Dear design office,

We place sowing machines in vegetable seedling nurseries and repair them ourselves. We need 120 a year of a pneumatic needle seeder for plug trays, built on its own belt conveyor.

Our standard tray is 540 x 280 mm and 43 to 53 mm high. It has 10 x 20 cells at 26 mm pitch inside a 10 mm rim, and weighs up to 4 kg filled. Two may lie on the belt at once. The machine should press a hollow in each cell, 5 to 12 mm deep as the crop needs, and drop one seed in it. Seed runs from 0.7 to 4 mm. We want 400 trays an hour, with a single seed in 95 % of cells. Trays of the same outside size with 12, 15 and 16 rows must be possible later with changed tooling.

Our filling line hands trays over at 700 mm above the floor. The seeder may be 1,700 mm long and 1,150 mm high, must roll through an 800 mm door, and may weigh 170 kg, so that two people can move it. Each site has 220 V single phase, with 150 W for this machine, and air at 5.5 bar.

The sheds are damp, with wet substrate and dust about. Staff change seed several times a day and should need no tools for that, nor to set the depth. Our fitters must be able to replace wearing parts on site with hand tools. Moving parts should be out of reach of the person feeding trays, who must also be able to stop the machine from there. Electrics are to follow IEC 60204-1.

The maker is a small machine builder. It has no moulds or dies of its own, and two fitters put each machine together.

Regards,
Field service manager

**Design reasoning**

**Nine seconds for a tray**

At 400 trays an hour a tray has 9.0 s for 20 rows. I set 0.40 s a row, which leaves 1.0 s for the rims. Within it the belt steps 26 mm in 0.17 s, the hollows are pressed in 0.16 s, and valves and switches take 0.07 s. Meanwhile the needles swing out and back in 0.24 s, pick up in 0.10 s and drop in 0.06 s.

Ten needles in a row serve one row at each stop. The loads are small: 80 N of trays, and light parts that go to and fro up to 9,000 times an hour. Wear, dirt and setting matter more than strength.

**One swing instead of lift and traverse**

The needles must rise 43 mm from the seed and travel 60 mm forward to the drop line. Two straight slides would need four moves in turn. At 0.12 s each that is 0.48 s, already over the row time. A bar swinging 30° about one shaft makes both moves at once and keeps the machine low.

The row of nozzles with its carrier comes to about 0.6 kg at 0.12 m, or 0.0086 kg m². Reaching 330°/s in 0.03 s takes 1.7 N m, and gravity adds 0.7. A 20 mm cylinder at 5.5 bar pushes 314 mm² x 0.55 = 173 N. On its weaker return stroke it pulls 145 N, or 6.7 N m on the 48 mm crank at the ends of the swing. I count on 5 N m after friction. Air cushions slow the bar at both ends.

Crank and rod end would lie open on the right, so a guard folded from 1.5 mm steel covers them. It is 38 mm deep round the rod end and 17 mm below it, where a tube of the cylinder runs past.

**Picking up one seed**

The needle's bore must be smaller than the smallest seed, so I choose 0.5 mm. At 20 kPa of vacuum it holds 0.196 mm² x 0.02 = 3.9 mN. A 4 mm seed of 0.04 g needs about 1.5 mN in the swing. The sideways jerk also tends to tip it off the needle, so large seed needs more vacuum, to be set by test. The needles are bought, with Luer hubs that push onto turned brass nozzles, so a blocked one is twisted off by hand.

The seed lies in a stainless V trough on a vibrating cradle with rubber mounts. At full swing the tips stand about 1 mm above its front slope. One star knob frees the trough, which pulls out through a window in the left side plate.

**Dropping into a 26 mm cell**

Seed let go at needle height would scatter. It falls instead through ten funnels in one acetal block, 18 mm at the mouth and 10 mm at the throat, with an air jet aimed down each. A moulded row of funnels would need a mould; the block is milled from bar. Slotted brackets set its underside 47 to 57 mm above the belt, for trays 43 to 53 mm high.

**Hollows seven rows ahead**

Ten cones on a bar are pressed down by a twin-rod cylinder of 2 x 16 mm bore: 402 mm² x 0.55 = 221 N, or 22 N a cone. They stand 7 x 26 = 182 mm before the drop line. With six rows the cylinder's cross plate would stand 12.5 mm behind the swing shaft's axis, where the arm hubs reach 22 mm.

The other trays have rows at 43.3, 34.7 and 32.5 mm. Four, five and six of these make 173, 173 and 195 mm, so slots in the bar allow 9 mm forward and 13 mm back. Carrier, drop bar and dibbler bar change together.

Two star knobs clamp the cylinder's carriage, so depth needs no tool. The cones are 20 mm long and the screw heads under the bar take 4.8 mm of that, so 15 mm is the deepest usable hollow.

**Stepping the belt**

The drums are 1,360 mm apart, enough for two trays. A peak of 306 mm/s reached in 0.085 s means 3.6 m/s². Trays and belt weigh 10.7 kg, and the drums act like 6.5 kg at the rim, so that takes 62 N. Friction on the deck at 0.3 adds 28 N. On a 39 mm radius the total is 3.5 N m.

A 4.5 N m stepper coupled directly would have a margin of only 1.3. Toothed pulleys of 30 and 60 teeth double the torque. At the motor's full 4.2 A I could count on 7 N m peak at the drum, but the machine would then draw 152 W, over the 150 W allowed. The driver is set to 3.5 A, which leaves 5.8 N m, a margin of 1.7. The motor hangs under the drive drum, inside the machine's length. The other drum's axle moves 14 mm tighter and 12 mm slacker for tension and tracking. Both drums taper slightly at their ends to centre the belt.

**A frame without a welding fixture**

A welded frame would need a fixture, and painting after welding. I use 22 sawn lengths of 40 x 40 aluminium profile with 28 bought corner brackets. Its slots also take guides, sensors and gantry, and let fitters shift them. Four castors move the machine, and four screwed feet level it.

**Shapes for 120 a year**

Sheet parts are laser-cut and folded: stainless near seed and tray, powder-coated steel for panels and control box. Blocks, arms and crank are milled from 6061 bar, mostly from two sides. Drums, shafts, nozzles and cones are turned. Holes in profiles and bars are drilled in jigs. Bearings, cylinders, valves, motor and electrics are bought. The drum and swing bearings are sealed and greased for life.

**Air, wires and stopping**

The control box hangs on the right. It is welded, and its cover squeezes a 3 mm gasket to 2 mm. The ejector sits outside, and the valves exhaust through the floor, so no damp air is let out inside. Three 10 mm hoses run to two manifolds on the gantry. Ten 4 mm tubes arch from there to the moving nozzles, and ten to the jets.

The 24 V loads add up to 5.0 A of the supply's 6.5 A. Two emergency stops, one of them at the infeed, work a two-channel relay. It cuts the motor driver and the valves, and the main valve vents the air. Releasing a stop restarts nothing.

**Putting it together, and taking it apart**

Base, legs, beams and deck come first, then the drums with their blocks, the belt and its drive. Rails and guides follow. The gantry is built on the bench between its side plates and bolted to the rails by four screws. Drop bar, trough and hood go on after it, so they come off again without disturbing it. Crank, swing cylinder, their guard and the control box follow. The box's mounting plate is filled on the bench.

**Check against the request**

- **Rate:** missed. Rows of successive trays are out of step, so some need separate stops. I estimate 395 trays an hour fed end to end. Single trays take 27 steps, at least 10.8 s, so about 325. To gain the missing 0.1 s, belt and needles must be set faster; can your line feed the trays end to end?
- **Single seed in 95 % of cells, seed of 0.7 to 4 mm:** to be tested. About 3 mL of seed stays out of the needles' reach.
- **Tray heights 43 to 53 mm:** met.
- **Hollows of 5 to 12 mm:** met, up to 15 mm. In a 53 mm tray the slots allow a deeper setting, at which the screw heads would hit the tray. The carriage needs a stop, set by hand to the tray's height, to prevent this.
- **Other trays:** the dibbler's spacing is met; their tooling is still to be drawn.
- **Handover at 700 mm:** met. The belt is at 697 mm, and the feet raise it 3 mm.
- **Size:** met as drawn, at 1,500 long, 665 wide and 1,030 high over the tubes. The missing guards must keep within 1,700, 800 and 1,150.
- **Mass:** not shown yet. The design figure is 150 kg against 170; the machine is to be weighed with all its guards.
- **Supply:** 5.5 bar met. Power met by the sum: with the motor driver set to 3.5 A, the 24 V loads take 5.0 A x 24 V = 120 W, or 133 W from the mains at 90 % efficiency. The mains input, with the supply's own loss and the infeed's light curtain, is to be measured against 150 W.
- **Damp and dust:** sealing to be tested.
- **Depth without tools:** met.
- **Seed change without tools:** met for seed of similar size. Missed between small and large seed, because the trough's height is then reset with a key. Small seed must get a second trough with a higher floor, so that the cradle can stay at its lowest setting. How much higher, within the slots' 3 mm, is to be found by trial.
- **Repair with hand tools:** met for needles, tubes, toothed belt and cylinders. Met for the conveyor belt too: a spliced one would need a heated press at the machine, so it has pinned lacing. The bearings are press fits, which hand tools can't renew, so we supply them ready-pressed in spare drum and swing units, which are held by screws and pins. The life of the flexing tubes is to be tested.
- **Moving parts out of reach:** missed. Crank and rod end are behind a fixed guard, which is open only in front, beside the cylinder's nose. About 17 mm stays free there, enough for a finger, and just behind it the rod's nut comes within 6 mm of the nose. A plate round the nose must close this gap. The needles are open from the front and, between the manifolds, from above. The hood's flap leaves 4 mm over a 53 mm tray, but 57 mm over an empty belt. The needles need a cover over front and top that stops the machine when opened; its hinges and switch are to be worked out so that the drop bar still comes out in front. The hood must reach back to a light curtain at the infeed, which only trays may pass and which does the same; its distance follows from the stopping time. At the sides, a hand can reach between rail and beam to where the belt runs onto the drums; plates must cover these openings.
- **Stop at the infeed:** met.
- **IEC 60204-1:** missed in two points. The emergency stops sit on a blue box and must get a yellow background. The 0 V side of the 24 V supply has no wire to earth and must get one. The rest is to be tested.

The model that follows still lacks the second trough, the plate in front of the crank guard, the needles' cover, the longer hood with its light curtain, the plates beside the belt, the carriage's stop, the yellow backgrounds and the 0 V side's earth wire, and can't be released until they are made.

design.py (build123d, millimetres) builds the pieces and their assembly, and ends with product, the parts list, where each made piece names the folder of its shop programs. Part 1 of 5:

FILE: design.py
"""Pneumatic needle seeder for plug trays, on a belt conveyor. x runs across the belt, y along it from the front, z up. Trays travel from the rear to the front."""

import math
from collections import defaultdict, namedtuple

from build123d import *


# ---- Frame of 40 x 40 profile, slot 8. Front and rear are alike
LENGTH, WIDTH = 1500, 460
MIDDLE = LENGTH / 2
PROFILE, PROFILE_CORNER, CORE = 40, 1.5, 6.8
SLOT, LIP, SLOT_ROOM, SLOT_WALL, SLOT_DEPTH = 8.2, 4.3, 16, 8, 12.2
SIDE = (WIDTH - PROFILE) / 2  # middle of the side frames
INSIDE = WIDTH / 2 - PROFILE  # their inner faces
OUTSIDE = WIDTH / 2
CAP = 3
RAIL_TOP, BEAM_TOP, BASE_TOP = 760, 640, 186
RAIL_Z, BEAM_Z, BASE_Z = (top - PROFILE / 2 for top in (RAIL_TOP, BEAM_TOP, BASE_TOP))
BASE_UNDER = BASE_TOP - PROFILE
POST_Y, BASE_Y, CROSS_Y, LEG_Y = 130, 240, 325, 400  # front faces, from the machine's end
RAIL_LENGTH = LENGTH - 2 * CAP
RUNNER_LENGTH = LENGTH - 2 * (BASE_Y + CAP)
LEG_LENGTH = RAIL_TOP - PROFILE - BASE_TOP
POST_LENGTH = RAIL_TOP - PROFILE - BEAM_TOP
END_BEAM_LENGTH = LEG_Y - POST_Y
MID_BEAM_LENGTH = LENGTH - 2 * (LEG_Y + PROFILE)
CROSS_LENGTH = 2 * INSIDE
BEARER_Z = 642
RAIL_HOLE, RAIL_HOLE_PITCH, RAIL_HOLE_RISE = 4, 175, 12
BRACKET, BRACKET_WIDTH, BRACKET_WALL, BRACKET_RIB, BRACKET_SCREW = 39, 35, 5, 3, 24

# ---- Stand
PANEL_T, PANEL_TOP, PANEL_WIDTH, PANEL_NECK, PANEL_NOTCH, PANEL_FOOT = 2, 598, 410, 378, 46, 61
PANEL_SCREW_X, PANEL_SCREW_Z = 199, (242, 570)
FLANGE_SCREW_X, FLANGE_SCREW_Y = (-167, 0, 167), 355
SIDE_PANEL = (684, 404)
SIDE_PANEL_Z, SIDE_PANEL_SCREWS = 394, (LENGTH - 2 * LEG_Y - PROFILE, 330)
CASTOR_PLATE, CASTOR_BOLTS, CASTOR_T = (94, 114), (62, 88), 5
CASTOR_X, CASTOR_Y = SIDE - CASTOR_BOLTS[0] / 2, CROSS_Y + (PROFILE - CASTOR_BOLTS[1]) / 2
WHEEL_D, WHEEL_WIDTH, WHEEL_RIM, WHEEL_AXLE, FORK_GAP, FORK_T = 125, 48, 88, 12, 52, 4
TREAD, TREAD_SHOULDER = 34, 8
WHEEL_DROP = BASE_UNDER - WHEEL_D / 2
CASTOR_LEAD, CASTOR_TRAIL = -10, 40  # of the front and the rear axles
FOOT_X, FOOT_Y, FOOT_PAD, FOOT_HEIGHT = 246, 480, 75, 207
FOOT_PLATE, FOOT_TONGUE, FOOT_PLATE_T, FOOT_SCREWS = 70, (76, 40), 8, 44

# ---- Conveyor
BELT_WIDTH, BELT_T = 360, 2
DRUM_D, DRUM_WALL, DRUM_LENGTH, DRUM_Y, DRUM_Z = 76, 5, 362, 70, 657
DRUM_TAPER, DRUM_TAPER_LENGTH = 0.5, 50  # the crown that centres the belt
DRUM_SPAN = LENGTH - 2 * DRUM_Y
HUB_D, HUB_LENGTH, HUB_RELIEF, PRESS = 68, 25, 38, 0.06
HUB_X = DRUM_LENGTH / 2 - HUB_LENGTH
BEARINGS = {"6204": (20, 47, 14, 28.6), "6800": (10, 19, 5, 12.9)}  # bore, outside, width, over the inner ring
JOURNAL, DRUM_SEAT, DRUM_BEARING_WIDTH, _ = BEARINGS["6204"]
TIGHT, TIGHT_IN_PLASTIC = 0.02, 0.08  # interference of bearings, dowels and pegs
DRIVE_JOURNAL = JOURNAL + TIGHT / 2  # the middle of ISO 286 k6, as these rings turn under the belt's pull
SHAFT_D, SHAFT_BAR, AXLE_END, PULLEY_SEAT, SHAFT_END = 25, 26, 222, 15, 268
BLOCK_R, BLOCK_T, BLOCK_TAIL, COVER_T, COVER_EDGE = 38, 34, POST_Y - DRUM_Y, 10, 2
BLOCK_X = OUTSIDE - BLOCK_T  # where block and cover meet
TAKE_UP, AXLE_SLOT = (-14, 12), 20.2  # the front axle's travel, tighter and slacker: 1.75 % of the belt in all
COVER_SLOT = 30  # clear of the bearings' inner rings
AXLE_SLOT_DEPTH = AXLE_END - BLOCK_X + 0.5
COVER_SCREWS = [(-14, -26), (-14, 26), (35, 0)]
NOSE_BORE, NOSE_DEPTH, BLOCK_DOWELS, BLOCK_RELIEF = 15, 10, 12, 36
DECK_T, DECK_WIDTH, DECK_FEET, DECK_LENGTH, DECK_SCREW_X = 3, 290, 352, 1250, 165
DECK_HEIGHT = DRUM_Z + DRUM_D / 2 - BEARER_Z - PROFILE / 2
EDGE_GUIDE, EDGE_GUIDE_X, EDGE_GUIDE_SCREWS = (45, 460, 60), 206.5, 380

# ---- Belt drive: NEMA 34 stepper and HTD 5M belt, 2:1
MOTOR_SIDE, MOTOR_LENGTH, MOTOR_BOLTS, MOTOR_PILOT, MOTOR_FLANGE, MOTOR_SHAFT, MOTOR_REACH = 86, 80, 69.6, 73, 9, 14, 37
HTD_PITCH, HTD_WIDTH, HTD_TEETH, HTD_BACK, HTD_LAND = 5, 15, 120, 1.17, 0.57
HTD_TOOTH = [(0.58, 1.94), (1.07, 1.6), (1.43, 0.97), (1.6, 0)]
Pulley = namedtuple("Pulley", "teeth flange hub bore screw")
MOTOR_PULLEY, DRUM_PULLEY = Pulley(30, 51, 33, MOTOR_SHAFT, 5), Pulley(60, 99, 50, PULLEY_SEAT, 6)
PULLEY_LENGTH, PULLEY_HUB, PULLEY_FLANGE, PULLEY_X = 28, 8, 1.5, 266
DRIVE_SPAN = 185.97  # between the pulleys, for a belt 600 long
KEY, KEY_LENGTH, KEY_DEPTH, KEY_X = 5, 20, 3, 254
MOTOR_PLATE_T, MOTOR_PLATE_EDGES = 6, (-98, 64, -240, 61)  # front, rear, bottom and top, from the drum's axis
MOTOR_PLATE_SCREWS = [(-BLOCK_TAIL - PROFILE / 2, z - DRUM_Z) for z in (BEAM_Z, 660, 700)]
GUARD, GUARD_T, GUARD_DROP, GUARD_POSTS = (116, 290, 40), 1.5, 88, (-117, -77)

# ---- Tray guides, for the 540 x 280 plug tray
GUIDE_X, GUIDE_Z, GUIDE_Y, GUIDE_LENGTH = 141, 724, 340, 1040
GUIDE_HEIGHT, GUIDE_DEPTH, GUIDE_WALL, GUIDE_MOUTH, STRIP = 18, 19, 1.8, 6, 8
RIB_NECK, RIB_HEAD, RIB_STEP, RIB_PLAY = 4, 9, 2, 0.3  # the T rib that the strip slides on
STRIP_SCREW = GUIDE_LENGTH - 70  # holds the strip at the infeed, and lets it grow toward the front
GUIDE_NUT = (14, 20, 5)
LEAD_IN, FLARE, LEAD_IN_T, LEAD_IN_TAIL, LEAD_IN_SCREWS = 60, 16, 3, 45, (12, 34)  # at the infeed
ROD_D, ROD_LENGTH, ROD_Y, ROD_RISE, ROD_HOLE, ROD_HOLE_IN = 10, 95, (535, 1245), 20, 4, 8
HANGER_T, HANGER_WIDTH, HANGER_DROP = 5, 18, RAIL_TOP + ROD_RISE - GUIDE_Z
CLAMP_BASE, CLAMP_POST, CLAMP_SCREWS, CLAMP_PINCH = (32, 44, 12), (28, 16, 40), 30, 33
GUIDE_TRAVEL, STOP_PIN = (-26, 22), 14  # inward to a pin in the rear rod, outward to the rail
SENSOR_Y = (712, 1030)
SENSOR, SENSOR_NOSE, SENSOR_TILT = (12, 12, 20), (20, -2.5, 24.5), 15  # the beam clears the guide and meets the tray 39 above the belt

# ---- Gantry
PLATE_X, PLATE_T, GANTRY_Y, GANTRY_LENGTH, GANTRY_TOP = 193, 4, 705, 273, 987
GANTRY_FEET_Y = (765, 945)
HOSE_HOLE, HOSE_HOLE_AT = 30, (735, 899)
MANIFOLD, MANIFOLD_BORE, MANIFOLD_Y, MANIFOLD_Z = 30, 18, (720, 940), GANTRY_TOP - 15
PORT_PITCH, PLUG_SCREW_X, BLOW_PORT_X, JET_PORT_X, TIE_X = 13.5, 178, -93, 150, 82
PLUG_D, PLUG_LENGTH = 17.9, 26
CLEAT, CLEAT_SCREWS = (10, 30, 8), 16
CLEAT_Z = GANTRY_TOP - MANIFOLD - CLEAT[2] / 2
TIE_D, TIE_AT = 25, (945, 861)
CROSS_PLATE, CROSS_PLATE_Z, CROSS_PLATE_SCREWS = (8, 90), 877, 60

# ---- Needle bar, for the 540 x 280 tray of 10 x 20 cells with a rim of 10. Carrier, drop bar and dibbler bar are changed together for another tray
ROWS, CELL = 10, 26
NOZZLES_X = [(k - (ROWS - 1) / 2) * CELL for k in range(ROWS)]
PORTS_X = [(k - (ROWS - 1) / 2) * PORT_PITCH for k in range(ROWS)]
PIVOT_Y, PIVOT_Z, SWING = 925, 900, 30
DROP_Y, TIP_Z = 815, 809
SWING_SHAFT_D, SWING_SHAFT_ENDS = 12, (-196, 210.5)
HOUSING_D, HOUSING_SPIGOT, HOUSING_RELIEF, HOUSING_SCREWS = 38, 24, 16, 31
SWING_JOURNAL, SWING_SEAT, HOUSING_T, _ = BEARINGS["6800"]
HOUSING_FACE, SWING_END_ROOM = PLATE_X - HOUSING_T, 0.8  # the room keeps the side plates from clamping the bearings
SWING_SHOULDER = HOUSING_FACE - SWING_END_ROOM / 2
ARM_X, ARM_T, ARM_HUB, ARM_PAD = 126, 12, 12, 12
ARM_HEEL, ARM_SLIT, ARM_PINCH = 22, 3, 14  # a screw behind the shaft draws the slit hub tight
PIN_D, PIN_LENGTH = 4, 20  # ISO 8752 spring pins through arms and crank
CARRIER_LENGTH, CARRIER_T, CARRIER_BACK, CARRIER_Z, CARRIER_HEIGHT, CARRIER_LEDGE = 284, 2, DROP_Y + 12, 838, 41, 20
CARRIER_BAR, CARRIER_BAR_Z, CARRIER_SCREWS_X = (12, 16), 867, (-134, 0, 134)
NOZZLE_AF, NOZZLE_HEX, NOZZLE_NECK, NOZZLE_BORE = 11, 9, 11, 2
LUER_TIP, LUER_LENGTH, LUER_TAPER, LUER_GRIP = 4, 8, 0.06, 7  # the 6 % cone of ISO 80369-7, on which the needles are pushed by hand
NEEDLE_HUB, NEEDLE_D, NEEDLE_BORE = (8, 5, 11), 0.8, 0.5  # 21 gauge
CRANK_R, CRANK_LEAN, CRANK_X, CRANK_T, CRANK_WIDTH = 48, 20, 200, 10, 20  # its hub is slit and drawn tight like the arms'
CYLINDER_X, CYLINDER_SLOPE, EYE_ON_ROD = 217.6, 5.5, 66
CRANK_GUARD_X, CRANK_GUARD_Y, CRANK_GUARD_Z = (17, 38), (-62, 38), (-30, 31, 70)  # from side plate and pivot: depth below and above its step; front and rear; bottom, step and top
CRANK_GUARD_LIP, CRANK_GUARD_SCREWS = 15, [(y, z) for y in (-45, -10) for z in (-38, 78)]
POST_D, POST_PIN = 18, 7.95  # the cylinder's pivot

# ---- Swing cylinder, ISO 6432, 20 x 25, with an adjustable air cushion at each end
CYL_BORE = 20  # piston diameter
CYL_STROKE = 25  # stroke
CYL_TUBE = 21.3  # barrel diameter
CYL_D = 27  # end caps' diameter
CYL_CAP = 16  # end caps' length
CYL_BE = 22  # nose thread
CYL_BP = 1.5  # its pitch
CYL_BF = 20  # its length
CYL_ROD = 8  # rod diameter
CYL_WF = 24  # shoulder to the rod's thread, drawn in
CYL_KK = 8  # rod thread
CYL_PITCH = 1.25  # its pitch
CYL_AM = 20  # its length
CYL_SW = 7  # rod's spanner flats
CYL_PIVOT = 96  # shoulder to the rear pivot, with the stroke
CYL_EW = 16  # rear eye's width
CYL_CD = 8  # rear pivot's hole
CYL_EYE = 11  # rear eye's radius
CYL_PORT = 9.73  # port thread's outside diameter
CYL_NEEDLE = (5, 1.5)  # recess of each cushion's screw

# ---- Its rod end, ISO 12240-4, M8
EYE_D = 8  # bore in the ball (H7)
EYE_TH = 8  # thread
EYE_B = 12  # ball width
EYE_C = 9  # eye width
EYE_HEAD = 22  # eye diameter
EYE_BALL = 15.88  # ball diameter
EYE_H = 36  # ball's centre to the end of the shank
EYE_TL = 16  # thread length
EYE_NECK = 12.5  # shank diameter
EYE_AF = 14  # hexagon across flats
EYE_HEX = 5  # hexagon length

# ---- Drop bar
DROP_BAR, DROP_BAR_Z, DROP_FRONT = (366, 45, 65), 751, -32
EAR, EAR_HEIGHT, EAR_SCREWS_Y = 30, 36, (796, 814)
EAR_X, EAR_Z = (DROP_BAR[0] - EAR) / 2, DROP_BAR_Z + EAR_HEIGHT
NOTCH, NOTCH_DEPTH = 12, 3
ANGLE_T, ANGLE_WIDTH, ANGLE_REACH, ANGLE_HEIGHT, ANGLE_SCREW_Z = 3, 36, 33, 35, 809
DROP_SETTING = (-7, 3)  # down and up, for trays 43 to 53 high
REBATE, REBATE_FRONT, REBATE_CORNER, FUNNEL_Z, FUNNEL, FUNNEL_MOUTH = 292, -11, 11, 30, 10, 18
JET_LEAN, JET_AIM, JET_D, JET_LENGTH, JET_SEAT, JET_FITTING, JET_GRIP = 30, 8, 1.5, 10, (9, 8), (7.8, 14, 5), 12
TUBE, CYLINDER_TUBE, HOSE, WIRE, SENSOR_LEAD, SIGNAL_CABLE, MOTOR_CABLE = 4, 6, 10, 2.4, 4, 5, 7

# ---- Seed trough: a V whose bottom lies just beyond the needles' tips at full swing. It pulls out to the left from a vibrating cradle
PICK_UP, PICK_UP_GAP = Vector(0, PIVOT_Y, PIVOT_Z) + Vector(0, DROP_Y - PIVOT_Y, TIP_Z - PIVOT_Z).rotate(Axis.X, SWING), 2
OVERRUN = 3  # room for the tips to swing on as the bar stops
TROUGH_Y, TROUGH_Z = round(PICK_UP.Y + OVERRUN), round(PICK_UP.Z - PICK_UP_GAP)
TROUGH_SETTING = (-2, 1)  # down and up, for seed of 0.7 to 4
TROUGH_T, TROUGH_SLOPES, TROUGH_SIDES, TROUGH_RIM = 1.2, (17, 40), (40, 19), 12
CRADLE_LENGTH, CRADLE_SIDES, CRADLE_BACK = 368, (40, 24), 39
TROUGH_END, TROUGH_END_T, TROUGH_END_UNDER = (20, 84, 46), 2, 6
TROUGH_FRONT, TROUGH_GRIP, TROUGH_KNOB_Z, TROUGH_KNOB_STUD = (-44, 24, -1.5, 38), 26, 25, 12  # front, rear, bottom and top
BUFFER, BUFFER_SQUEEZE, BUFFER_AT = (10, 3), 0.5, (-1, 6.5)
TROUGH_START, TROUGH_STOP = -CRADLE_LENGTH / 2 - TROUGH_END_T, CRADLE_LENGTH / 2 - BUFFER[1] + BUFFER_SQUEEZE - TROUGH_END_T
WINDOW_Y, WINDOW_TOP = (827, 912), 816  # in the left side plate
MOUNT_X, MOUNT_PITCH, MOUNT_D, MOUNT_POST = 175, 32, 15, 30
GUSSET_T, GUSSET, GUSSET_Y, GUSSET_SCREWS = 2, (32, 62, 33), 844, [(862, 835), (894, 835)]
GUSSET_TOP = TROUGH_Z + TROUGH_END[2] + MOUNT_POST + MOUNT_D + GUSSET_T
VIBRATOR, VIBRATOR_X, VIBRATOR_Z, VIBRATOR_SCREWS = (60, 20, 18), -15, 28, 48  # at the centre of gravity of what it shakes, so that both ends move alike

# ---- Dibbler, seven rows before the needles, and its hood
DIBBLE_Y, DIBBLE_STROKE, DIBBLE_TIP_Z = DROP_Y + 7 * CELL, 25, 766
DEPTH_SETTING = (-6, 16)  # up and down: the tips end 50 to 28 above the belt
ROW_SETTING = (-9, 13)  # forward and back, to a whole number of rows of trays with 72, 105 or 128 cells
CONE_D, CONE_TIP, CONE_LENGTH, CONE_COLLAR = 16, 6, 20, 6
DIBBLE_BAR, DIBBLE_SCREWS = (254, 40, 10), 52
TWIN, TWIN_PLATE, TWIN_BORE, TWIN_ROD, TWIN_PITCH = (62, 21, 78), (66, 20, 8), 16, 8, 24
TWIN_SCREWS, TWIN_PORTS = [(x, z) for x in (-26, 26) for z in (44, 68)], (14, 70)
TWIN_Z = DIBBLE_TIP_Z + CONE_LENGTH + DIBBLE_BAR[2] + TWIN_PLATE[2] + 1
CARRIAGE, CARRIAGE_PINS, CARRIAGE_SLOTS = (140, CROSS_PLATE[1], 15), (-27, 18), (8.1, 7)  # the slots for the guide pins and for the knobs
DEPTH_KNOBS, DEPTH_KNOB_STUD = [(x, 18) for x in (-54, 54)], 25
CARRIAGE_Y = DIBBLE_Y - TWIN[1] / 2 - CARRIAGE[2]
CROSS_PLATE_AT = (CARRIAGE_Y - CROSS_PLATE[0] / 2, CROSS_PLATE_Z)
HOOD_T, HOOD_Y, HOOD_LENGTH, HOOD_HEIGHT, HOOD_FLAP, HOOD_SCREWS_Y = 3, GANTRY_Y + GANTRY_LENGTH + 1, 144, 76, (372, 754), (1000, 1095)
HOOD_CUTS = [(CARRIAGE[0] + 4, 989), (TWIN[0] + 14, 1013)]  # round carriage and cylinder: width and rear edge
HOOD_SLOT, HOOD_SLOT_Z, HOOD_LINES_Y = 8, 800, (990, 1000, 1010, 1020)

# ---- Control box
BOX_X, BOX_Y, BOX_Z, BOX, BOX_T = 240, 414, 370, (136, 770, 385), 1.5
BOX_TOP, BOX_REAR, BOX_MID_Y, BOX_MID_Z = BOX_Z + BOX[2], BOX_Y + BOX[1], BOX_Y + BOX[1] / 2, BOX_Z + BOX[2] / 2
RIM, RIM_T, GASKET_T, GASKET_GAP = 18, 2, 3, 2  # standoffs in the rim stop the cover at that gap
BOX_COVER_SCREWS = [(u * (BOX[1] / 2 - 11), v * (BOX[2] / 2 - 11)) for u in (-1, -0.5, 0, 0.5, 1) for v in (-1, 0, 1) if 1 in (abs(u), abs(v))]
BOX_SCREWS = [(y, z) for y in (560, 1040) for z in (BEAM_Z, RAIL_Z)]
BUTTON_X, BUTTON_HOLE = 308, 22.5  # IEC 60947-5-1 panel holes
POWER_Y, STOP_Y, RUN_Y, HALT_Y = 470, 520, 605, 655
GAUGE_AT, GAUGE, GAUGE_SCREWS = (266, 478), (34, 44, 24), 30  # the white vacuum switch
SCREEN_AT, SCREEN, SCREEN_CUTOUT, SCREEN_SCREWS = (306, 772), (90, 140, 8), (72, 110), (72, 126)
SEAL_T, SEAL_GAP = 2, 1.6  # the seals under both: free and squeezed
GROMMETS_Y, GROMMET_HOLE = (920, 1012), 35
# The grommets are pierced for each line: radius, angle and diameter
HOSE_WAYS = [(7.5, angle, HOSE) for angle in (270, 30, 150)]
LINE_WAYS = [(10, 270, CYLINDER_TUBE), (10, 220, CYLINDER_TUBE), (0, 0, TUBE), (11, 25, TUBE), *((11, angle, SENSOR_LEAD) for angle in (315, 350, 60, 135, 98)), (5.5, 155, WIRE), (11, 178, TUBE)]
VACUUM_WAYS = [(7, 180, HOSE), (9, 300, CYLINDER_TUBE), (9, 60, TUBE)]
AIR_IN_AT, REGULATOR_AT, REGULATOR_SCREWS = (265, 600), (290, 385, 666), 26
EXHAUSTS_Y, GLAND_HOLE = (525, 865), 16.4  # the valves' spent air leaves through the floor
INLET_AT, INLET_HOLE, INLET_SCREWS, GLAND_AT = (335, 450), 24, (19, 24), (335, 520)  # a sealed mains inlet with a D-size flange
REAR_STOP_AT, RESET_AT = (342, 715), (342, 655)  # on the rear wall, at the infeed
FILTER_AT, EJECTOR_AT, VACUUM_GROMMET_AT = (285, 585), (285, 490), (342, 585)  # outside on the rear wall
THROTTLE_X, THROTTLES_Z, THROTTLE_HOLE = 285, (719, 691, 663, 635), 12.4  # on the rear wall: vibration, jets, blow-off and vacuum
BOX_EARTH_AT, COVER_EARTH_AT, GANTRY_EARTH_AT = (300, 420), (1120, 405), (950, 790)
CHASSIS, CHASSIS_T, CHASSIS_AT, CHASSIS_RISE = (720, 208), 2, (800, 499), 12
CHASSIS_SCREWS = [(CHASSIS_AT[0] + u * 350, CHASSIS_AT[1] + v * 94) for u in (-1, 1) for v in (-1, 1)]
CHASSIS_X = BOX_X + CHASSIS_RISE + CHASSIS_T
DIN_AT, DIN_LENGTH, DIN_SCREWS, DIN_WIDTH, DIN_HEIGHT = (632, 545), 360, 340, 35, 7.5  # EN 60715 rail
SAFETY_Y, BREAKER_Y, CONTACTOR_Y, PLC_Y, TERMINALS_Y, FUSE_Y, EARTH_BLOCK_Y = 470, 503, 547, 643, 745, 781, 797
SAFETY, BREAKER, CONTACTOR, PLC, TERMINALS, FUSE, EARTH_BLOCK = (22.5, 99, 111), (36, 80, 62), (45, 76, 70), (136, 90, 60), (56, 50, 38), (8, 60, 50), (16, 50, 38)
DRIVER_AT, DRIVER, DRIVER_SCREWS = (890, 545), (150, 97, 48), 139
SUPPLY_AT, SUPPLY, SUPPLY_SCREWS = (1060, 535), (159, 97, 30), (117, 77)
VALVES_AT, VALVE_BASE, VALVE_PITCH, VALVE_SCREWS, STATIONS = (740, 428), (150, 56, 21), 20, 138, 6
MAIN_VALVE_AT, AIR_UNIT_SCREWS = (AIR_IN_AT[1], VALVES_AT[1]), 36

# ---- Directions, threads and holes
RIGHT, BACK, UP = Vector(1, 0, 0), Vector(0, 1, 0), Vector(0, 0, 1)
LEFT, FRONT, DOWN = -RIGHT, -BACK, -UP
STANDING, HANGING = (Align.CENTER, Align.CENTER, Align.MIN), (Align.CENTER, Align.CENTER, Align.MAX)
G18, G14 = 9.73, 13.16  # pipe threads G1/8 and G1/4
PITCH = {3: 0.5, 4: 0.7, 5: 0.8, 6: 1, 8: 1.25, 12: 1.75, 22: 1.5, 30: 1.5, G18: 0.907, G14: 1.337}
TAP_DRILL = {3: 2.5, 4: 3.3, 5: 4.2, 6: 5, 8: 6.8, G14: 11.8}
CLEARANCE = {3: 3.4, 4: 4.5, 5: 5.5, 6: 6.6, 8: 9, 12: 13.5}
SINK = {4: 9.2, 5: 11.4}  # for ISO 10642 heads
TAPPING_PILOT = 3.3
STANDOFF_D, CLINCH_D, STUD_D = 7.1, {4: 5.4, 6: 8.7}, 4  # holes for self-clinching standoffs, nuts and studs
POINT = 0.3  # length of a drill's point, in diameters

Bore = namedtuple("Bore", "at along d depth tap tap_depth sink reamed", defaults=(0, 0, 0, False))


def tapped(at, along, size, depth):
    """A thread of that depth, drilled two pitches deeper."""
    return Bore(at, along, TAP_DRILL[size], depth + 2 * PITCH[size], size, depth)


def tapped_through(at, along, size, wall):
    return tapped(at, along, size, wall + 2.5 * PITCH[size])


def clear(at, along, size, wall, sunk=False):
    """A clearance hole for that screw."""
    return Bore(at, along, CLEARANCE[size], wall + 1, sink=SINK[size] if sunk else 0)


def clinch(at, along, size, wall):
    """The hole for a self-clinching nut."""
    return Bore(at, along, CLINCH_D[size], wall + 1)


def drill(holes):
    """Cuts a table of holes from the part that is being built."""
    for hole in holes:
        with Locations(Plane(hole.at, z_dir=hole.along)):
            if hole.tap:
                Cylinder(hole.tap / 2, hole.tap_depth, align=STANDING, mode=Mode.SUBTRACT)
            Cylinder(hole.d / 2, hole.depth, align=STANDING, mode=Mode.SUBTRACT)
            with Locations((0, 0, hole.depth)):
                Cone(hole.d / 2, 0, POINT * hole.d, align=STANDING, mode=Mode.SUBTRACT)
            if hole.sink:
                Cone(hole.sink / 2, 0, hole.sink / 2, align=STANDING, mode=Mode.SUBTRACT)


def bent_strip(middle, t):
    """The section of a sheet along its middle line, bent to an inner radius of one thickness."""
    points = [Vector(p) for p in middle]
    ways = [(b - a).normalized() for a, b in zip(points, points[1:])]
    normals = [Vector(-way.Y, way.X) for way in ways]
    mitres = [normals[0], *((a + b) / (1 + a.dot(b)) for a, b in zip(normals, normals[1:])), normals[-1]]
    left, right = ([p + m * side * t / 2 for p, m in zip(points, mitres)] for side in (1, -1))
    with BuildSketch() as strip:
        Polygon(*right, *reversed(left), align=None)
        for k in range(1, len(points) - 1):
            inner, outer = (left[k], right[k]) if ways[k - 1].cross(ways[k]).Z > 0 else (right[k], left[k])
            fillet(strip.vertices().sort_by_distance(inner)[0], t)
            fillet(strip.vertices().sort_by_distance(outer)[0], 2 * t)
    return strip.sketch


def stepped(start, steps, edge=0.5):
    """The outside of a shaft as (radius, z), from steps of (diameter, z where it ends). Its outer corners are chamfered."""
    points, z = [], start
    for k, (d, end) in enumerate(steps):
        before, after = steps[k - 1][0] if k else 0, steps[k + 1][0] if k + 1 < len(steps) else 0
        points += [(d / 2 - edge, z), (d / 2, z + edge)] if d - before > 3 * edge else [(d / 2, z)]
        points += [(d / 2, end - edge), (d / 2 - edge, end)] if d - after > 3 * edge else [(d / 2, end)]
        z = end
    return points


def bored(start, steps, edge=0.5):
    """A stepped bore as (radius, z), with a lead-in at both mouths."""
    points, z = [], start
    for d, end in steps:
        points += [(d / 2, z), (d / 2, end)]
        z = end
    first, last = points[0][0], points[-1][0]
    return [(first + edge, start), (first, start + edge), *points[1:-1], (last, z - edge), (last + edge, z)]


def half_section(outside, inside=None):
    """What is revolved about z to give a round piece."""
    inside = inside or [(0, outside[0][1]), (0, outside[-1][1])]
    with BuildSketch(Plane.XZ) as section:
        Polygon(*outside, *reversed(inside), align=None)
    return section.sketch


def both_sides(half):
    """An outline that is symmetric about its first axis, from its upper half."""
    return half + [(u, -v) for u, v in reversed(half)]


# ================================================================ Frame
SLOT_FLOOR = SLOT_ROOM / 2 - (SLOT_DEPTH - SLOT_WALL)
SLOT_OUTLINE = both_sides([(PROFILE / 2 - depth, half) for depth, half in ((0, SLOT / 2), (LIP, SLOT / 2), (LIP, SLOT_ROOM / 2), (SLOT_WALL, SLOT_ROOM / 2), (SLOT_DEPTH, SLOT_FLOOR))])


def profile_section():
    with BuildSketch() as section:
        RectangleRounded(PROFILE, PROFILE, PROFILE_CORNER)
        with PolarLocations(0, 4):
            Polygon(*SLOT_OUTLINE, align=None, mode=Mode.SUBTRACT)
        Circle(CORE / 2, mode=Mode.SUBTRACT)
    return section.sketch


def length_of_profile(length, holes=()):
    with BuildPart() as profile:
        extrude(profile_section(), amount=length)
        drill(holes)
    return profile.part


def leg_holes(hand):
    """Pilots for the end panel, and the way for the deck bearer's screw."""
    pilots = [Bore((hand * (SIDE - PANEL_SCREW_X), -PROFILE / 2, z - BASE_TOP), BACK, TAPPING_PILOT, 9) for z in PANEL_SCREW_Z]
    return [*pilots, clear((-PROFILE / 2, 0, BEARER_Z - BASE_TOP), RIGHT, 8, PROFILE)]


RAIL_HOLES = [Bore((PROFILE / 2, -RAIL_HOLE_RISE, RAIL_LENGTH / 2 + k * RAIL_HOLE_PITCH), LEFT, RAIL_HOLE, 4) for k in range(-4, 5)]
LEFT_LEG_HOLES, RIGHT_LEG_HOLES = leg_holes(1), leg_holes(-1)
POST_HOLES = [clear((0, -PROFILE / 2, DRUM_Z - BEAM_TOP), BACK, 8, PROFILE)]
CROSS_HOLES = [Bore((FLANGE_SCREW_Y - CROSS_Y - PROFILE / 2, PROFILE / 2, INSIDE + x), FRONT, TAPPING_PILOT, 9) for x in FLANGE_SCREW_X]
BEARER_HOLES = [tapped((0, 0, 0), UP, 8, 18), tapped((0, 0, CROSS_LENGTH), DOWN, 8, 18)]


def make_top_rail():
    return length_of_profile(RAIL_LENGTH, RAIL_HOLES)


def make_base_runner():
    return length_of_profile(RUNNER_LENGTH)


def make_cross_member():
    return length_of_profile(CROSS_LENGTH, CROSS_HOLES)


def make_left_leg():
    return length_of_profile(LEG_LENGTH, LEFT_LEG_HOLES)


def make_right_leg():
    return length_of_profile(LEG_LENGTH, RIGHT_LEG_HOLES)


def make_end_beam():
    return length_of_profile(END_BEAM_LENGTH)


def make_middle_beam():
    return length_of_profile(MID_BEAM_LENGTH)


def make_drum_post():
    return length_of_profile(POST_LENGTH, POST_HOLES)


def make_deck_bearer():
    return length_of_profile(CROSS_LENGTH, BEARER_HOLES)


def make_end_panel():
    """Lies against the legs at y = 0; its foot lies on the cross member at z = 0."""
    with BuildPart() as panel:
        section = bent_strip([(-PANEL_FOOT, PANEL_T / 2), (-PANEL_T / 2, PANEL_T / 2), (-PANEL_T / 2, PANEL_NOTCH)], PANEL_T)
        extrude(Plane.YZ * section, amount=PANEL_NECK / 2, both=True)
        with BuildSketch(Plane.XZ):
            with Locations((0, PANEL_NOTCH)):
                RectangleRounded(PANEL_WIDTH, PANEL_TOP - BASE_TOP - PANEL_NOTCH, 3, align=(Align.CENTER, Align.MIN))
            with Locations([(side * PANEL_SCREW_X, z - BASE_TOP) for side in (-1, 1) for z in PANEL_SCREW_Z]):
                Circle(CLEARANCE[4] / 2, mode=Mode.SUBTRACT)
        extrude(amount=PANEL_T)
        with Locations([(x, FLANGE_SCREW_Y - LEG_Y, PANEL_T) for x in FLANGE_SCREW_X]):
            Hole(CLEARANCE[5] / 2)
    return panel.part


def make_side_panel():
    with BuildPart() as panel:
        with BuildSketch():
            RectangleRounded(*SIDE_PANEL, 5)
            with GridLocations(*SIDE_PANEL_SCREWS, 2, 2):
                Circle(CLEARANCE[6] / 2, mode=Mode.SUBTRACT)
        extrude(amount=PANEL_T)
    return panel.part


def make_foot_plate():
    with BuildPart() as plate:
        with BuildSketch() as outline:
            Rectangle(PROFILE, FOOT_PLATE)
            with Locations((-PROFILE / 2, 0)):
                Rectangle(*FOOT_TONGUE, align=(Align.MIN, Align.CENTER))
            fillet(outline.vertices(), 4)
            with GridLocations(0, FOOT_SCREWS, 1, 2):
                Circle(CLEARANCE[8] / 2, mode=Mode.SUBTRACT)
            with Locations((FOOT_X - SIDE, 0)):
                Circle(CLEARANCE[12] / 2, mode=Mode.SUBTRACT)
        extrude(amount=FOOT_PLATE_T)
    return plate.part


# ================================================================ Conveyor
def make_deck():  # the hat section that the belt slides on
    wall, foot, top = (DECK_WIDTH - DECK_T) / 2, DECK_T / 2, DECK_HEIGHT - DECK_T / 2
    with BuildPart() as deck:
        section = bent_strip([(-DECK_FEET / 2, foot), (-wall, foot), (-wall, top), (wall, top), (wall, foot), (DECK_FEET / 2, foot)], DECK_T)
        extrude(Plane.XZ * section, amount=DECK_LENGTH / 2, both=True)
        with GridLocations(2 * DECK_SCREW_X, MID_BEAM_LENGTH + PROFILE, 2, 2):
            Cylinder(CLEARANCE[6] / 2, DECK_T, align=STANDING, mode=Mode.SUBTRACT)
    return deck.part


EDGE_GUIDE_HOLES = [clear((SIDE - EDGE_GUIDE_X, end * EDGE_GUIDE_SCREWS / 2, EDGE_GUIDE[2]), DOWN, 6, EDGE_GUIDE[2]) for end in (-1, 1)]


def make_belt_edge_guide():
    with BuildPart() as guide:
        Box(*EDGE_GUIDE, align=STANDING)
        drill(EDGE_GUIDE_HOLES)
    return guide.part


DRUM_TUBE_OUTSIDE = [(DRUM_D / 2 - DRUM_TAPER, -DRUM_LENGTH / 2), (DRUM_D / 2, DRUM_TAPER_LENGTH - DRUM_LENGTH / 2), (DRUM_D / 2, DRUM_LENGTH / 2 - DRUM_TAPER_LENGTH), (DRUM_D / 2 - DRUM_TAPER, DRUM_LENGTH / 2)]
DRUM_TUBE_INSIDE = bored(-DRUM_LENGTH / 2, [(HUB_D, -HUB_X), (DRUM_D - 2 * DRUM_WALL, HUB_X), (HUB_D, DRUM_LENGTH / 2)])
HUB_OUTSIDE = stepped(0, [(HUB_D + PRESS, HUB_LENGTH)])
IDLER_HUB_INSIDE = bored(0, [(HUB_RELIEF, HUB_LENGTH - DRUM_BEARING_WIDTH), (DRUM_SEAT - TIGHT, HUB_LENGTH)])
DRIVE_HUB_INSIDE = bored(0, [(SHAFT_D - PRESS, HUB_LENGTH)])
AXLE_SHOULDER = DRUM_LENGTH / 2 - DRUM_BEARING_WIDTH
IDLER_AXLE_OUTSIDE = stepped(-AXLE_END, [(JOURNAL, -AXLE_SHOULDER), (SHAFT_D, AXLE_SHOULDER), (JOURNAL, AXLE_END)])
IDLER_AXLE_HOLES = [tapped_through((JOURNAL / 2, 0, side * SIDE), LEFT, 8, JOURNAL) for side in (-1, 1)]
JOURNAL_END = BLOCK_X + DRUM_BEARING_WIDTH + 2
DRIVE_SHAFT_OUTSIDE = stepped(-JOURNAL_END, [(DRIVE_JOURNAL, -BLOCK_X), (SHAFT_D, -HUB_X), (SHAFT_BAR, HUB_X), (SHAFT_D, BLOCK_X), (DRIVE_JOURNAL, JOURNAL_END), (PULLEY_SEAT, SHAFT_END)])


def make_drum_tube():
    with BuildPart() as tube:
        revolve(half_section(DRUM_TUBE_OUTSIDE, DRUM_TUBE_INSIDE), Axis.Z)
    return tube.part


def make_idler_hub():
    with BuildPart() as hub:
        revolve(half_section(HUB_OUTSIDE, IDLER_HUB_INSIDE), Axis.Z)
    return hub.part


def make_drive_hub():
    with BuildPart() as hub:
        revolve(half_section(HUB_OUTSIDE, DRIVE_HUB_INSIDE), Axis.Z)
    return hub.part


def make_idler_axle():
    with BuildPart() as axle:
        revolve(half_section(IDLER_AXLE_OUTSIDE), Axis.Z)
        drill(IDLER_AXLE_HOLES)
    return axle.part


def keyway(d, z):
    """The floor of a DIN 6885 keyway in a shaft of that diameter."""
    with BuildSketch(Plane.YZ.offset(d / 2 - KEY_DEPTH)) as floor:
        with Locations((0, z)):
            SlotOverall(KEY_LENGTH, KEY, rotation=90)
    return floor.sketch


def make_drive_shaft():
    with BuildPart() as shaft:
        revolve(half_section(DRIVE_SHAFT_OUTSIDE), Axis.Z)
        extrude(keyway(PULLEY_SEAT, KEY_X), amount=KEY, mode=Mode.SUBTRACT)
    return shaft.part


def block_outline():
    """Round nose about the drum's axis, square tail toward +x."""
    with BuildSketch() as outline:
        Circle(BLOCK_R)
        Rectangle(BLOCK_TAIL, 2 * BLOCK_R, align=(Align.MIN, Align.CENTER))
    return outline.sketch


def take_up_slot(width):
    with BuildSketch() as slot:
        with Locations((sum(TAKE_UP) / 2, 0)):
            SlotCenterToCenter(TAKE_UP[1] - TAKE_UP[0], width)
    return slot.sketch


BLOCK_SCREW_Z = OUTSIDE - SIDE
BLOCK_FACE_HOLES = [tapped((x, y, BLOCK_T), DOWN, 5, 12) for x, y in COVER_SCREWS]
BLOCK_TAIL_HOLES = [tapped((BLOCK_TAIL, 0, BLOCK_SCREW_Z), LEFT, 8, 16), *(Bore((BLOCK_TAIL, side * BLOCK_DOWELS, BLOCK_SCREW_Z), LEFT, 8 - TIGHT, 10, reamed=True) for side in (-1, 1))]
BLOCK_NOSE_HOLES = [clear((-BLOCK_R, 0, BLOCK_SCREW_Z), RIGHT, 8, BLOCK_R + TAKE_UP[0] - AXLE_SLOT / 2 + 1)]
COVER_HOLES = [clear((x, y, COVER_T), DOWN, 5, COVER_T) for x, y in COVER_SCREWS]
COVER_COUNTERBORE = (10, 5.5)


def make_tension_block():
    with BuildPart() as block:
        extrude(block_outline(), amount=BLOCK_T)
        extrude(Plane.XY.offset(BLOCK_T) * take_up_slot(AXLE_SLOT), amount=-AXLE_SLOT_DEPTH, mode=Mode.SUBTRACT)
        with Locations(Plane((-BLOCK_R, 0, BLOCK_SCREW_Z), z_dir=LEFT)):
            Hole(NOSE_BORE / 2, NOSE_DEPTH)
        drill(BLOCK_FACE_HOLES + BLOCK_TAIL_HOLES + BLOCK_NOSE_HOLES)
    return block.part


def make_bearing_block():
    with BuildPart() as block:
        extrude(block_outline(), amount=BLOCK_T)
        with Locations((0, 0, BLOCK_T)):
            CounterBoreHole(BLOCK_RELIEF / 2, DRUM_SEAT / 2, DRUM_BEARING_WIDTH)
        chamfer(block.edges().filter_by(GeomType.CIRCLE).group_by(Axis.Z)[-1].filter_by(lambda edge: abs(edge.radius - DRUM_SEAT / 2) < 0.01), 0.5)
        drill(BLOCK_FACE_HOLES + BLOCK_TAIL_HOLES)
    return block.part


def make_block_cover():
    with BuildPart() as cover:
        extrude(block_outline(), amount=COVER_T)
        fillet(cover.edges().group_by(Axis.Z)[-1], COVER_EDGE)
        extrude(take_up_slot(COVER_SLOT), amount=COVER_T, mode=Mode.SUBTRACT)
        with Locations([hole.at for hole in COVER_HOLES]):
            CounterBoreHole(CLEARANCE[5] / 2, COVER_COUNTERBORE[0] / 2, COVER_COUNTERBORE[1])
    return cover.part


MOTOR_SCREWS = [(u * MOTOR_BOLTS / 2, v * MOTOR_BOLTS / 2 - DRIVE_SPAN) for u in (-1, 1) for v in (-1, 1)]
MOTOR_PLATE_HOLES = [*(tapped_through((x, y, MOTOR_PLATE_T), DOWN, 6, MOTOR_PLATE_T) for x, y in MOTOR_SCREWS), *(tapped_through((0, y, MOTOR_PLATE_T), DOWN, 5, MOTOR_PLATE_T) for y in GUARD_POSTS)]


def make_motor_plate():  # its slots tension the toothed belt
    front, rear, bottom, top = MOTOR_PLATE_EDGES
    with BuildPart() as plate:
        with BuildSketch():
            with Locations(((front + rear) / 2, (bottom + top) / 2)):
                RectangleRounded(rear - front, top - bottom, 8)
            SlotCenterToCenter(8, 24, rotation=90, mode=Mode.SUBTRACT)
            with Locations(MOTOR_PLATE_SCREWS):
                SlotCenterToCenter(6, CLEARANCE[8], rotation=90, mode=Mode.SUBTRACT)
            with Locations((0, -DRIVE_SPAN)):
                Circle(MOTOR_PILOT / 2 + 0.15, mode=Mode.SUBTRACT)  # NEMA 34 pilot
        extrude(amount=MOTOR_PLATE_T)
        drill(MOTOR_PLATE_HOLES)
    return plate.part


def make_drive_guard():  # a tray that opens toward -z
    width, length, depth = GUARD
    with BuildPart() as guard:
        for plane, across, along in ((Plane.XZ, width, length), (Plane.YZ, length, width)):
            wall, top = (across - GUARD_T) / 2, depth + GUARD_T / 2
            section = bent_strip([(-wall, 0), (-wall, top), (wall, top), (wall, 0)], GUARD_T)
            extrude(plane * section, amount=along / 2 - 2 * GUARD_T - 1, both=True)
        with Locations([(0, y + GUARD_DROP, depth + GUARD_T) for y in GUARD_POSTS]):
            Hole(CLEARANCE[5] / 2)
    return guard.part


# ================================================================ Tray guides: x runs outward from the face that the tray touches
def rib(play=0):
    """Half of the T rib, or of the strip's groove for it."""
    neck, head, step = (RIB_NECK + play) / 2, (RIB_HEAD + play) / 2, STRIP - RIB_STEP + play
    return [(STRIP, neck), (step, neck), (step, head), (STRIP - 2 * RIB_STEP, head)]


CHANNEL_OUTLINE = both_sides([
    (STRIP + GUIDE_WALL, GUIDE_HEIGHT / 2 - GUIDE_WALL), (GUIDE_DEPTH - GUIDE_WALL, GUIDE_HEIGHT / 2 - GUIDE_WALL), (GUIDE_DEPTH - GUIDE_WALL, GUIDE_MOUTH / 2),
    (GUIDE_DEPTH, GUIDE_MOUTH / 2), (GUIDE_DEPTH, GUIDE_HEIGHT / 2), (STRIP, GUIDE_HEIGHT / 2), *rib()])
STRIP_OUTLINE = both_sides([(0, GUIDE_HEIGHT / 2 - 2), (2, GUIDE_HEIGHT / 2), (STRIP, GUIDE_HEIGHT / 2), *rib(RIB_PLAY)])
CHANNEL_HOLES = [clear((STRIP - 2 * RIB_STEP, 0, STRIP_SCREW), RIGHT, 5, 2 * RIB_STEP + GUIDE_WALL)]
STRIP_HOLES = [clear((0, 0, STRIP_SCREW), RIGHT, 5, STRIP, sunk=True)]
GUIDE_NUT_HOLES = [tapped_through((0, 0, GUIDE_NUT[2]), DOWN, 5, GUIDE_NUT[2])]
GUIDE_ROD_OUTSIDE = stepped(0, [(ROD_D, ROD_LENGTH)])
GUIDE_ROD_THREAD = [tapped((0, 0, 0), UP, 6, 14)]
GUIDE_ROD_HOLES = [Bore((ROD_D / 2, 0, ROD_LENGTH - ROD_HOLE_IN), LEFT, ROD_HOLE, ROD_D + 1)]


def make_guide_channel():
    with BuildPart() as channel:
        with BuildSketch():
            Polygon(*CHANNEL_OUTLINE, align=None)
        extrude(amount=GUIDE_LENGTH, dir=UP)
        drill(CHANNEL_HOLES)
    return channel.part


def make_guide_strip():
    with BuildPart() as strip:
        with BuildSketch():
            Polygon(*STRIP_OUTLINE, align=None)
        extrude(amount=GUIDE_LENGTH, dir=UP)
        drill(STRIP_HOLES)
    return strip.part


def make_guide_lead_in():  # screwed to the channel's back, it steps across the channel's end at y = 0 and flares out from the strip's face
    back, step = GUIDE_DEPTH + LEAD_IN_T / 2, 1.5 * LEAD_IN_T
    with BuildPart() as lead_in:
        extrude(bent_strip([(back, -LEAD_IN_TAIL), (back, step), (0, step), (FLARE, step + LEAD_IN)], LEAD_IN_T), amount=GUIDE_HEIGHT / 2, both=True)
        with Locations([Plane((GUIDE_DEPTH + LEAD_IN_T, -y, 0), z_dir=RIGHT) for y in LEAD_IN_SCREWS]):
            Hole(CLEARANCE[5] / 2)
    return lead_in.part


def make_guide_nut():
    with BuildPart() as nut:
        Box(*GUIDE_NUT, align=STANDING)
        drill(GUIDE_NUT_HOLES)
    return nut.part


def make_guide_hanger():
    with BuildPart() as hanger:
        with BuildSketch():
            with Locations((HANGER_DROP / 2, 0)):
                SlotCenterToCenter(HANGER_DROP, HANGER_WIDTH)
            Circle(CLEARANCE[5] / 2, mode=Mode.SUBTRACT)
            with Locations((HANGER_DROP, 0)):
                Circle(CLEARANCE[6] / 2, mode=Mode.SUBTRACT)
        extrude(amount=HANGER_T)
    return hanger.part


def make_guide_rod():
    with BuildPart() as rod:
        revolve(half_section(GUIDE_ROD_OUTSIDE), Axis.Z)
        drill(GUIDE_ROD_THREAD + GUIDE_ROD_HOLES)
    return rod.part


# ================================================================ Gantry
CRANK_WAY = Vector(0, math.sin(math.radians(CRANK_LEAN)), math.cos(math.radians(CRANK_LEAN)))
CRANK_PIN = Vector(CYLINDER_X, PIVOT_Y, PIVOT_Z) + CRANK_WAY * CRANK_R
CYLINDER_WAY = Vector(0, math.cos(math.radians(CYLINDER_SLOPE)), -math.sin(math.radians(CYLINDER_SLOPE)))
CYLINDER_PIVOT = CRANK_PIN - CYLINDER_WAY * (CYL_PIVOT + CYL_STROKE + EYE_ON_ROD)
# Countersunk screws through both side plates: size, length and places
PLATE_SCREWS = [
    (5, 12, [*((y, MANIFOLD_Z) for y in MANIFOLD_Y), TIE_AT]),
    (4, 12, [(CROSS_PLATE_AT[0], CROSS_PLATE_AT[1] + end * CROSS_PLATE_SCREWS / 2) for end in (-1, 1)])]
CLEAT_SCREWS_AT = [(y + end * CLEAT_SCREWS / 2, CLEAT_Z) for y in MANIFOLD_Y for end in (-1, 1)]
HOUSING_SCREWS_AT = [(PIVOT_Y, PIVOT_Z + end * HOUSING_SCREWS / 2) for end in (-1, 1)]
ANGLE_SCREWS_AT = [(y, ANGLE_SCREW_Z) for y in EAR_SCREWS_Y]


def side_plate_holes(hand):
    """The plate's origin is the front lower corner of its inner face."""
    inner = lambda y, z: (0, y - GANTRY_Y, z - RAIL_TOP)
    outer = lambda y, z: (hand * PLATE_T, y - GANTRY_Y, z - RAIL_TOP)
    out = RIGHT * hand
    holes = [clear(outer(*at), -out, size, PLATE_T, sunk=True) for size, _, places in [*PLATE_SCREWS, (4, 12, CLEAT_SCREWS_AT)] for at in places]
    holes += [tapped_through(outer(*at), -out, 3, PLATE_T) for at in HOUSING_SCREWS_AT]
    holes += [tapped_through(outer(*at), -out, 4, PLATE_T) for at in ANGLE_SCREWS_AT]
    holes += [clear((hand * (SIDE - PLATE_X), y - GANTRY_Y, 0), UP, 8, PLATE_T) for y in GANTRY_FEET_Y]
    if hand > 0:
        holes += [clear(inner(CYLINDER_PIVOT.Y, CYLINDER_PIVOT.Z), out, 5, PLATE_T, sunk=True), tapped_through(outer(*GANTRY_EARTH_AT), -out, 4, PLATE_T)]
        holes += [tapped_through(outer(PIVOT_Y + y, PIVOT_Z + z), -out, 4, PLATE_T) for y, z in CRANK_GUARD_SCREWS]
    return holes


LEFT_PLATE_HOLES, RIGHT_PLATE_HOLES = side_plate_holes(-1), side_plate_holes(1)


def side_plate(hand, holes):
    with BuildPart() as plate:
        section = bent_strip([(hand * (OUTSIDE - PLATE_X), PLATE_T / 2), (hand * PLATE_T / 2, PLATE_T / 2), (hand * PLATE_T / 2, GANTRY_TOP - RAIL_TOP)], PLATE_T)
        extrude(Plane.XZ * section, amount=GANTRY_LENGTH, dir=BACK)
        fillet(plate.edges().filter_by(Axis.X).group_by(Axis.Z)[-1], 3)
        with BuildSketch(Plane.YZ):
            with Locations((PIVOT_Y - GANTRY_Y, PIVOT_Z - RAIL_TOP)):
                Circle(HOUSING_SPIGOT / 2 + 0.15)
            if hand > 0:
                with Locations((HOSE_HOLE_AT[0] - GANTRY_Y, HOSE_HOLE_AT[1] - RAIL_TOP)):
                    Circle(HOSE_HOLE / 2)
            with Locations([(y - GANTRY_Y, z - RAIL_TOP + sum(TROUGH_SETTING) / 2) for y, z in GUSSET_SCREWS]):
                SlotCenterToCenter(TROUGH_SETTING[1] - TROUGH_SETTING[0], CLEARANCE[4], rotation=90)  # the trough's height is set from outside
        extrude(amount=hand * PLATE_T, mode=Mode.SUBTRACT)
        if hand < 0:
            with BuildSketch(Plane.YZ):  # the trough's window
                with Locations((sum(WINDOW_Y) / 2 - GANTRY_Y, 0)):
                    RectangleRounded(WINDOW_Y[1] - WINDOW_Y[0], 2 * (WINDOW_TOP - RAIL_TOP), 8)
            extrude(amount=PLATE_X - OUTSIDE, mode=Mode.SUBTRACT)
        drill(holes)
    return plate.part


def make_left_side_plate():
    return side_plate(-1, LEFT_PLATE_HOLES)


def make_right_side_plate():
    return side_plate(1, RIGHT_PLATE_HOLES)


MANIFOLD_WALL = (MANIFOLD - MANIFOLD_BORE) / 2
PLUG_SCREW_HOLES = [clear((side * PLUG_SCREW_X, 0, MANIFOLD / 2), DOWN, 5, MANIFOLD_WALL + 1) for side in (-1, 1)]

VACUUM_MANIFOLD_HOLES = [
    *PLUG_SCREW_HOLES, *(tapped_through((x, MANIFOLD / 2, 0), FRONT, 5, MANIFOLD_WALL + 0.5) for x in PORTS_X),
    tapped_through((0, -MANIFOLD / 2, 0), BACK, G14, MANIFOLD_WALL + 3), tapped_through((BLOW_PORT_X, 0, -MANIFOLD / 2), UP, G14, MANIFOLD_WALL + 3)]
JET_MANIFOLD_HOLES = [
    *PLUG_SCREW_HOLES, *(tapped_through((x, -MANIFOLD / 2, 0), BACK, 5, MANIFOLD_WALL + 0.5) for x in PORTS_X),
    tapped_through((JET_PORT_X, 0, -MANIFOLD / 2), UP, G14, MANIFOLD_WALL + 3)]


def manifold(holes):
    with BuildPart() as bar:
        with BuildSketch(Plane.YZ):
            RectangleRounded(MANIFOLD, MANIFOLD, 1)
            Circle(MANIFOLD_BORE / 2, mode=Mode.SUBTRACT)
        extrude(amount=PLATE_X, both=True)
        drill(holes)
    return bar.part


def make_vacuum_manifold():
    return manifold(VACUUM_MANIFOLD_HOLES)


def make_jet_manifold():
    return manifold(JET_MANIFOLD_HOLES)


PLUG_OUTSIDE = stepped(0, [(PLUG_D, PLUG_LENGTH)])
PLUG_THREAD = [tapped((0, 0, 0), UP, 5, 9.2)]
PLUG_HOLES = [tapped_through((PLUG_D / 2, 0, PLATE_X - PLUG_SCREW_X), LEFT, 5, PLUG_D)]


def make_manifold_plug():
    with BuildPart() as plug:
        revolve(half_section(PLUG_OUTSIDE), Axis.Z)
        drill(PLUG_THREAD + PLUG_HOLES)
    return plug.part


CLEAT_HOLES = [tapped_through((CLEAT[0] / 2, end * CLEAT_SCREWS / 2, 0), LEFT, 4, CLEAT[0]) for end in (-1, 1)]


def make_manifold_cleat():
    with BuildPart() as cleat:
        Box(*CLEAT)
        drill(CLEAT_HOLES)
    return cleat.part


TIE_OUTSIDE = stepped(-PLATE_X, [(TIE_D, PLATE_X)])
TIE_THREADS = [tapped((0, 0, end * PLATE_X), DOWN * end, 5, 12) for end in (-1, 1)]


def make_tie_shaft():
    with BuildPart() as shaft:
        revolve(half_section(TIE_OUTSIDE), Axis.Z)
        drill(TIE_THREADS)
    return shaft.part


CROSS_PLATE_HOLES = [
    *(tapped((side * PLATE_X, 0, end * CROSS_PLATE_SCREWS / 2), LEFT * side, 4, 10) for side in (-1, 1) for end in (-1, 1)),
    *(tapped_through((x, CROSS_PLATE[0] / 2, z), FRONT, 6, CROSS_PLATE[0]) for x, z in DEPTH_KNOBS),
    *(Bore((0, CROSS_PLATE[0] / 2, z), FRONT, 8 - TIGHT, CROSS_PLATE[0] + 2, reamed=True) for z in CARRIAGE_PINS)]


def make_cross_plate():
    with BuildPart() as plate:
        Box(2 * PLATE_X, *CROSS_PLATE)
        drill(CROSS_PLATE_HOLES)
    return plate.part


# ================================================================ Needle bar
SWING_SHAFT_OUTSIDE = stepped(SWING_SHAFT_ENDS[0], [(SWING_JOURNAL, -SWING_SHOULDER), (SWING_SHAFT_D, SWING_SHOULDER), (SWING_JOURNAL, SWING_SHAFT_ENDS[1])], 0.3)
CRANK_PIN_WAY = Vector(math.sin(math.radians(CRANK_LEAN)), math.cos(math.radians(CRANK_LEAN)), 0)  # the shaft's x is up
SWING_SHAFT_HOLES = [
    *(Bore((SWING_SHAFT_D / 2, 0, side * ARM_X), LEFT, PIN_D, SWING_SHAFT_D + 1) for side in (-1, 1)),
    Bore(CRANK_PIN_WAY * SWING_JOURNAL / 2 + UP * (CRANK_X + CRANK_T / 2), -CRANK_PIN_WAY, PIN_D, SWING_JOURNAL + 1)]
HOUSING_OUTSIDE = stepped(-PLATE_T, [(HOUSING_SPIGOT, 0), (HOUSING_D, HOUSING_T)], 0.3)
HOUSING_INSIDE = bored(-PLATE_T, [(HOUSING_RELIEF, 0), (SWING_SEAT - TIGHT / 2, HOUSING_T)], 0.3)
HOUSING_HOLES = [clear((end * HOUSING_SCREWS / 2, 0, HOUSING_T), DOWN, 3, HOUSING_T) for end in (-1, 1)]


def make_swing_shaft():
    with BuildPart() as shaft:
        revolve(half_section(SWING_SHAFT_OUTSIDE), Axis.Z)
        drill(SWING_SHAFT_HOLES)
    return shaft.part


def make_bearing_housing():
    with BuildPart() as housing:
        revolve(half_section(HOUSING_OUTSIDE, HOUSING_INSIDE), Axis.Z)
        drill(HOUSING_HOLES)
    return housing.part


ARM_NOSE = CARRIER_BACK - PIVOT_Y
ARM_SOLE = CARRIER_BAR_Z + CARRIER_BAR[1] / 2 - PIVOT_Z
ARM_OUTLINE = [(ARM_NOSE, ARM_SOLE), (ARM_NOSE + 16, ARM_SOLE), (ARM_HEEL, -ARM_HUB), (ARM_HEEL, ARM_HUB), (-ARM_HUB, ARM_HUB), (ARM_NOSE + 16, ARM_SOLE + ARM_PAD), (ARM_NOSE, ARM_SOLE + ARM_PAD)]
ARM_BORE, CRANK_BORE = SWING_SHAFT_D + 0.03, SWING_JOURNAL + 0.03
ARM_HOLES = [
    Bore((0, ARM_HUB, ARM_T / 2), FRONT, PIN_D, 2 * ARM_HUB + 4), clear((ARM_NOSE + CARRIER_BAR[0] / 2, ARM_SOLE + ARM_PAD, ARM_T / 2), FRONT, 4, ARM_PAD),
    clear((ARM_PINCH, ARM_HUB, ARM_T / 2), FRONT, 4, ARM_HUB - ARM_SLIT / 2), tapped_through((ARM_PINCH, -ARM_SLIT / 2, ARM_T / 2), FRONT, 4, ARM_HUB)]


def arm_outline():
    with BuildSketch() as outline:
        Polygon(*ARM_OUTLINE, align=None)
        fillet(outline.vertices().group_by(Axis.X)[-1], 4)
        fillet(outline.vertices().sort_by_distance(ARM_OUTLINE[-2])[0], 8)
    return outline.sketch


def make_swing_arm():
    with BuildPart() as arm:
        extrude(arm_outline(), amount=ARM_T)
        with Locations((0, 0, ARM_T)):
            Hole(ARM_BORE / 2)
        Box(ARM_HEEL, ARM_SLIT, ARM_T, align=(Align.MIN, Align.CENTER, Align.MIN), mode=Mode.SUBTRACT)
        drill(ARM_HOLES)
    return arm.part


CRANK_PIN_HOLES = [tapped_through((CRANK_R, 0, CRANK_T), DOWN, 8, CRANK_T)]
CRANK_HOLES = [
    Bore((0, CRANK_WIDTH / 2, CRANK_T / 2), FRONT, PIN_D, CRANK_WIDTH + 1),
    clear((-ARM_PINCH, CRANK_WIDTH / 2, CRANK_T / 2), FRONT, 4, (CRANK_WIDTH - ARM_SLIT) / 2), tapped_through((-ARM_PINCH, -ARM_SLIT / 2, CRANK_T / 2), FRONT, 4, CRANK_WIDTH / 2)]


def crank_outline():
    with BuildSketch() as outline:
        with Locations((-ARM_HEEL, 0)):
            Rectangle(ARM_HEEL + CRANK_R, CRANK_WIDTH, align=(Align.MIN, Align.CENTER))
        fillet(outline.vertices().group_by(Axis.X)[0], 4)
        with Locations((CRANK_R, 0)):
            Circle(CRANK_WIDTH / 2)
    return outline.sketch


def make_crank():
    with BuildPart() as crank:
        extrude(crank_outline(), amount=CRANK_T)
        with Locations((0, 0, CRANK_T)):
            Hole(CRANK_BORE / 2)
        Box(ARM_HEEL, ARM_SLIT, CRANK_T, align=(Align.MAX, Align.CENTER, Align.MIN), mode=Mode.SUBTRACT)
        drill(CRANK_PIN_HOLES + CRANK_HOLES)
    return crank.part
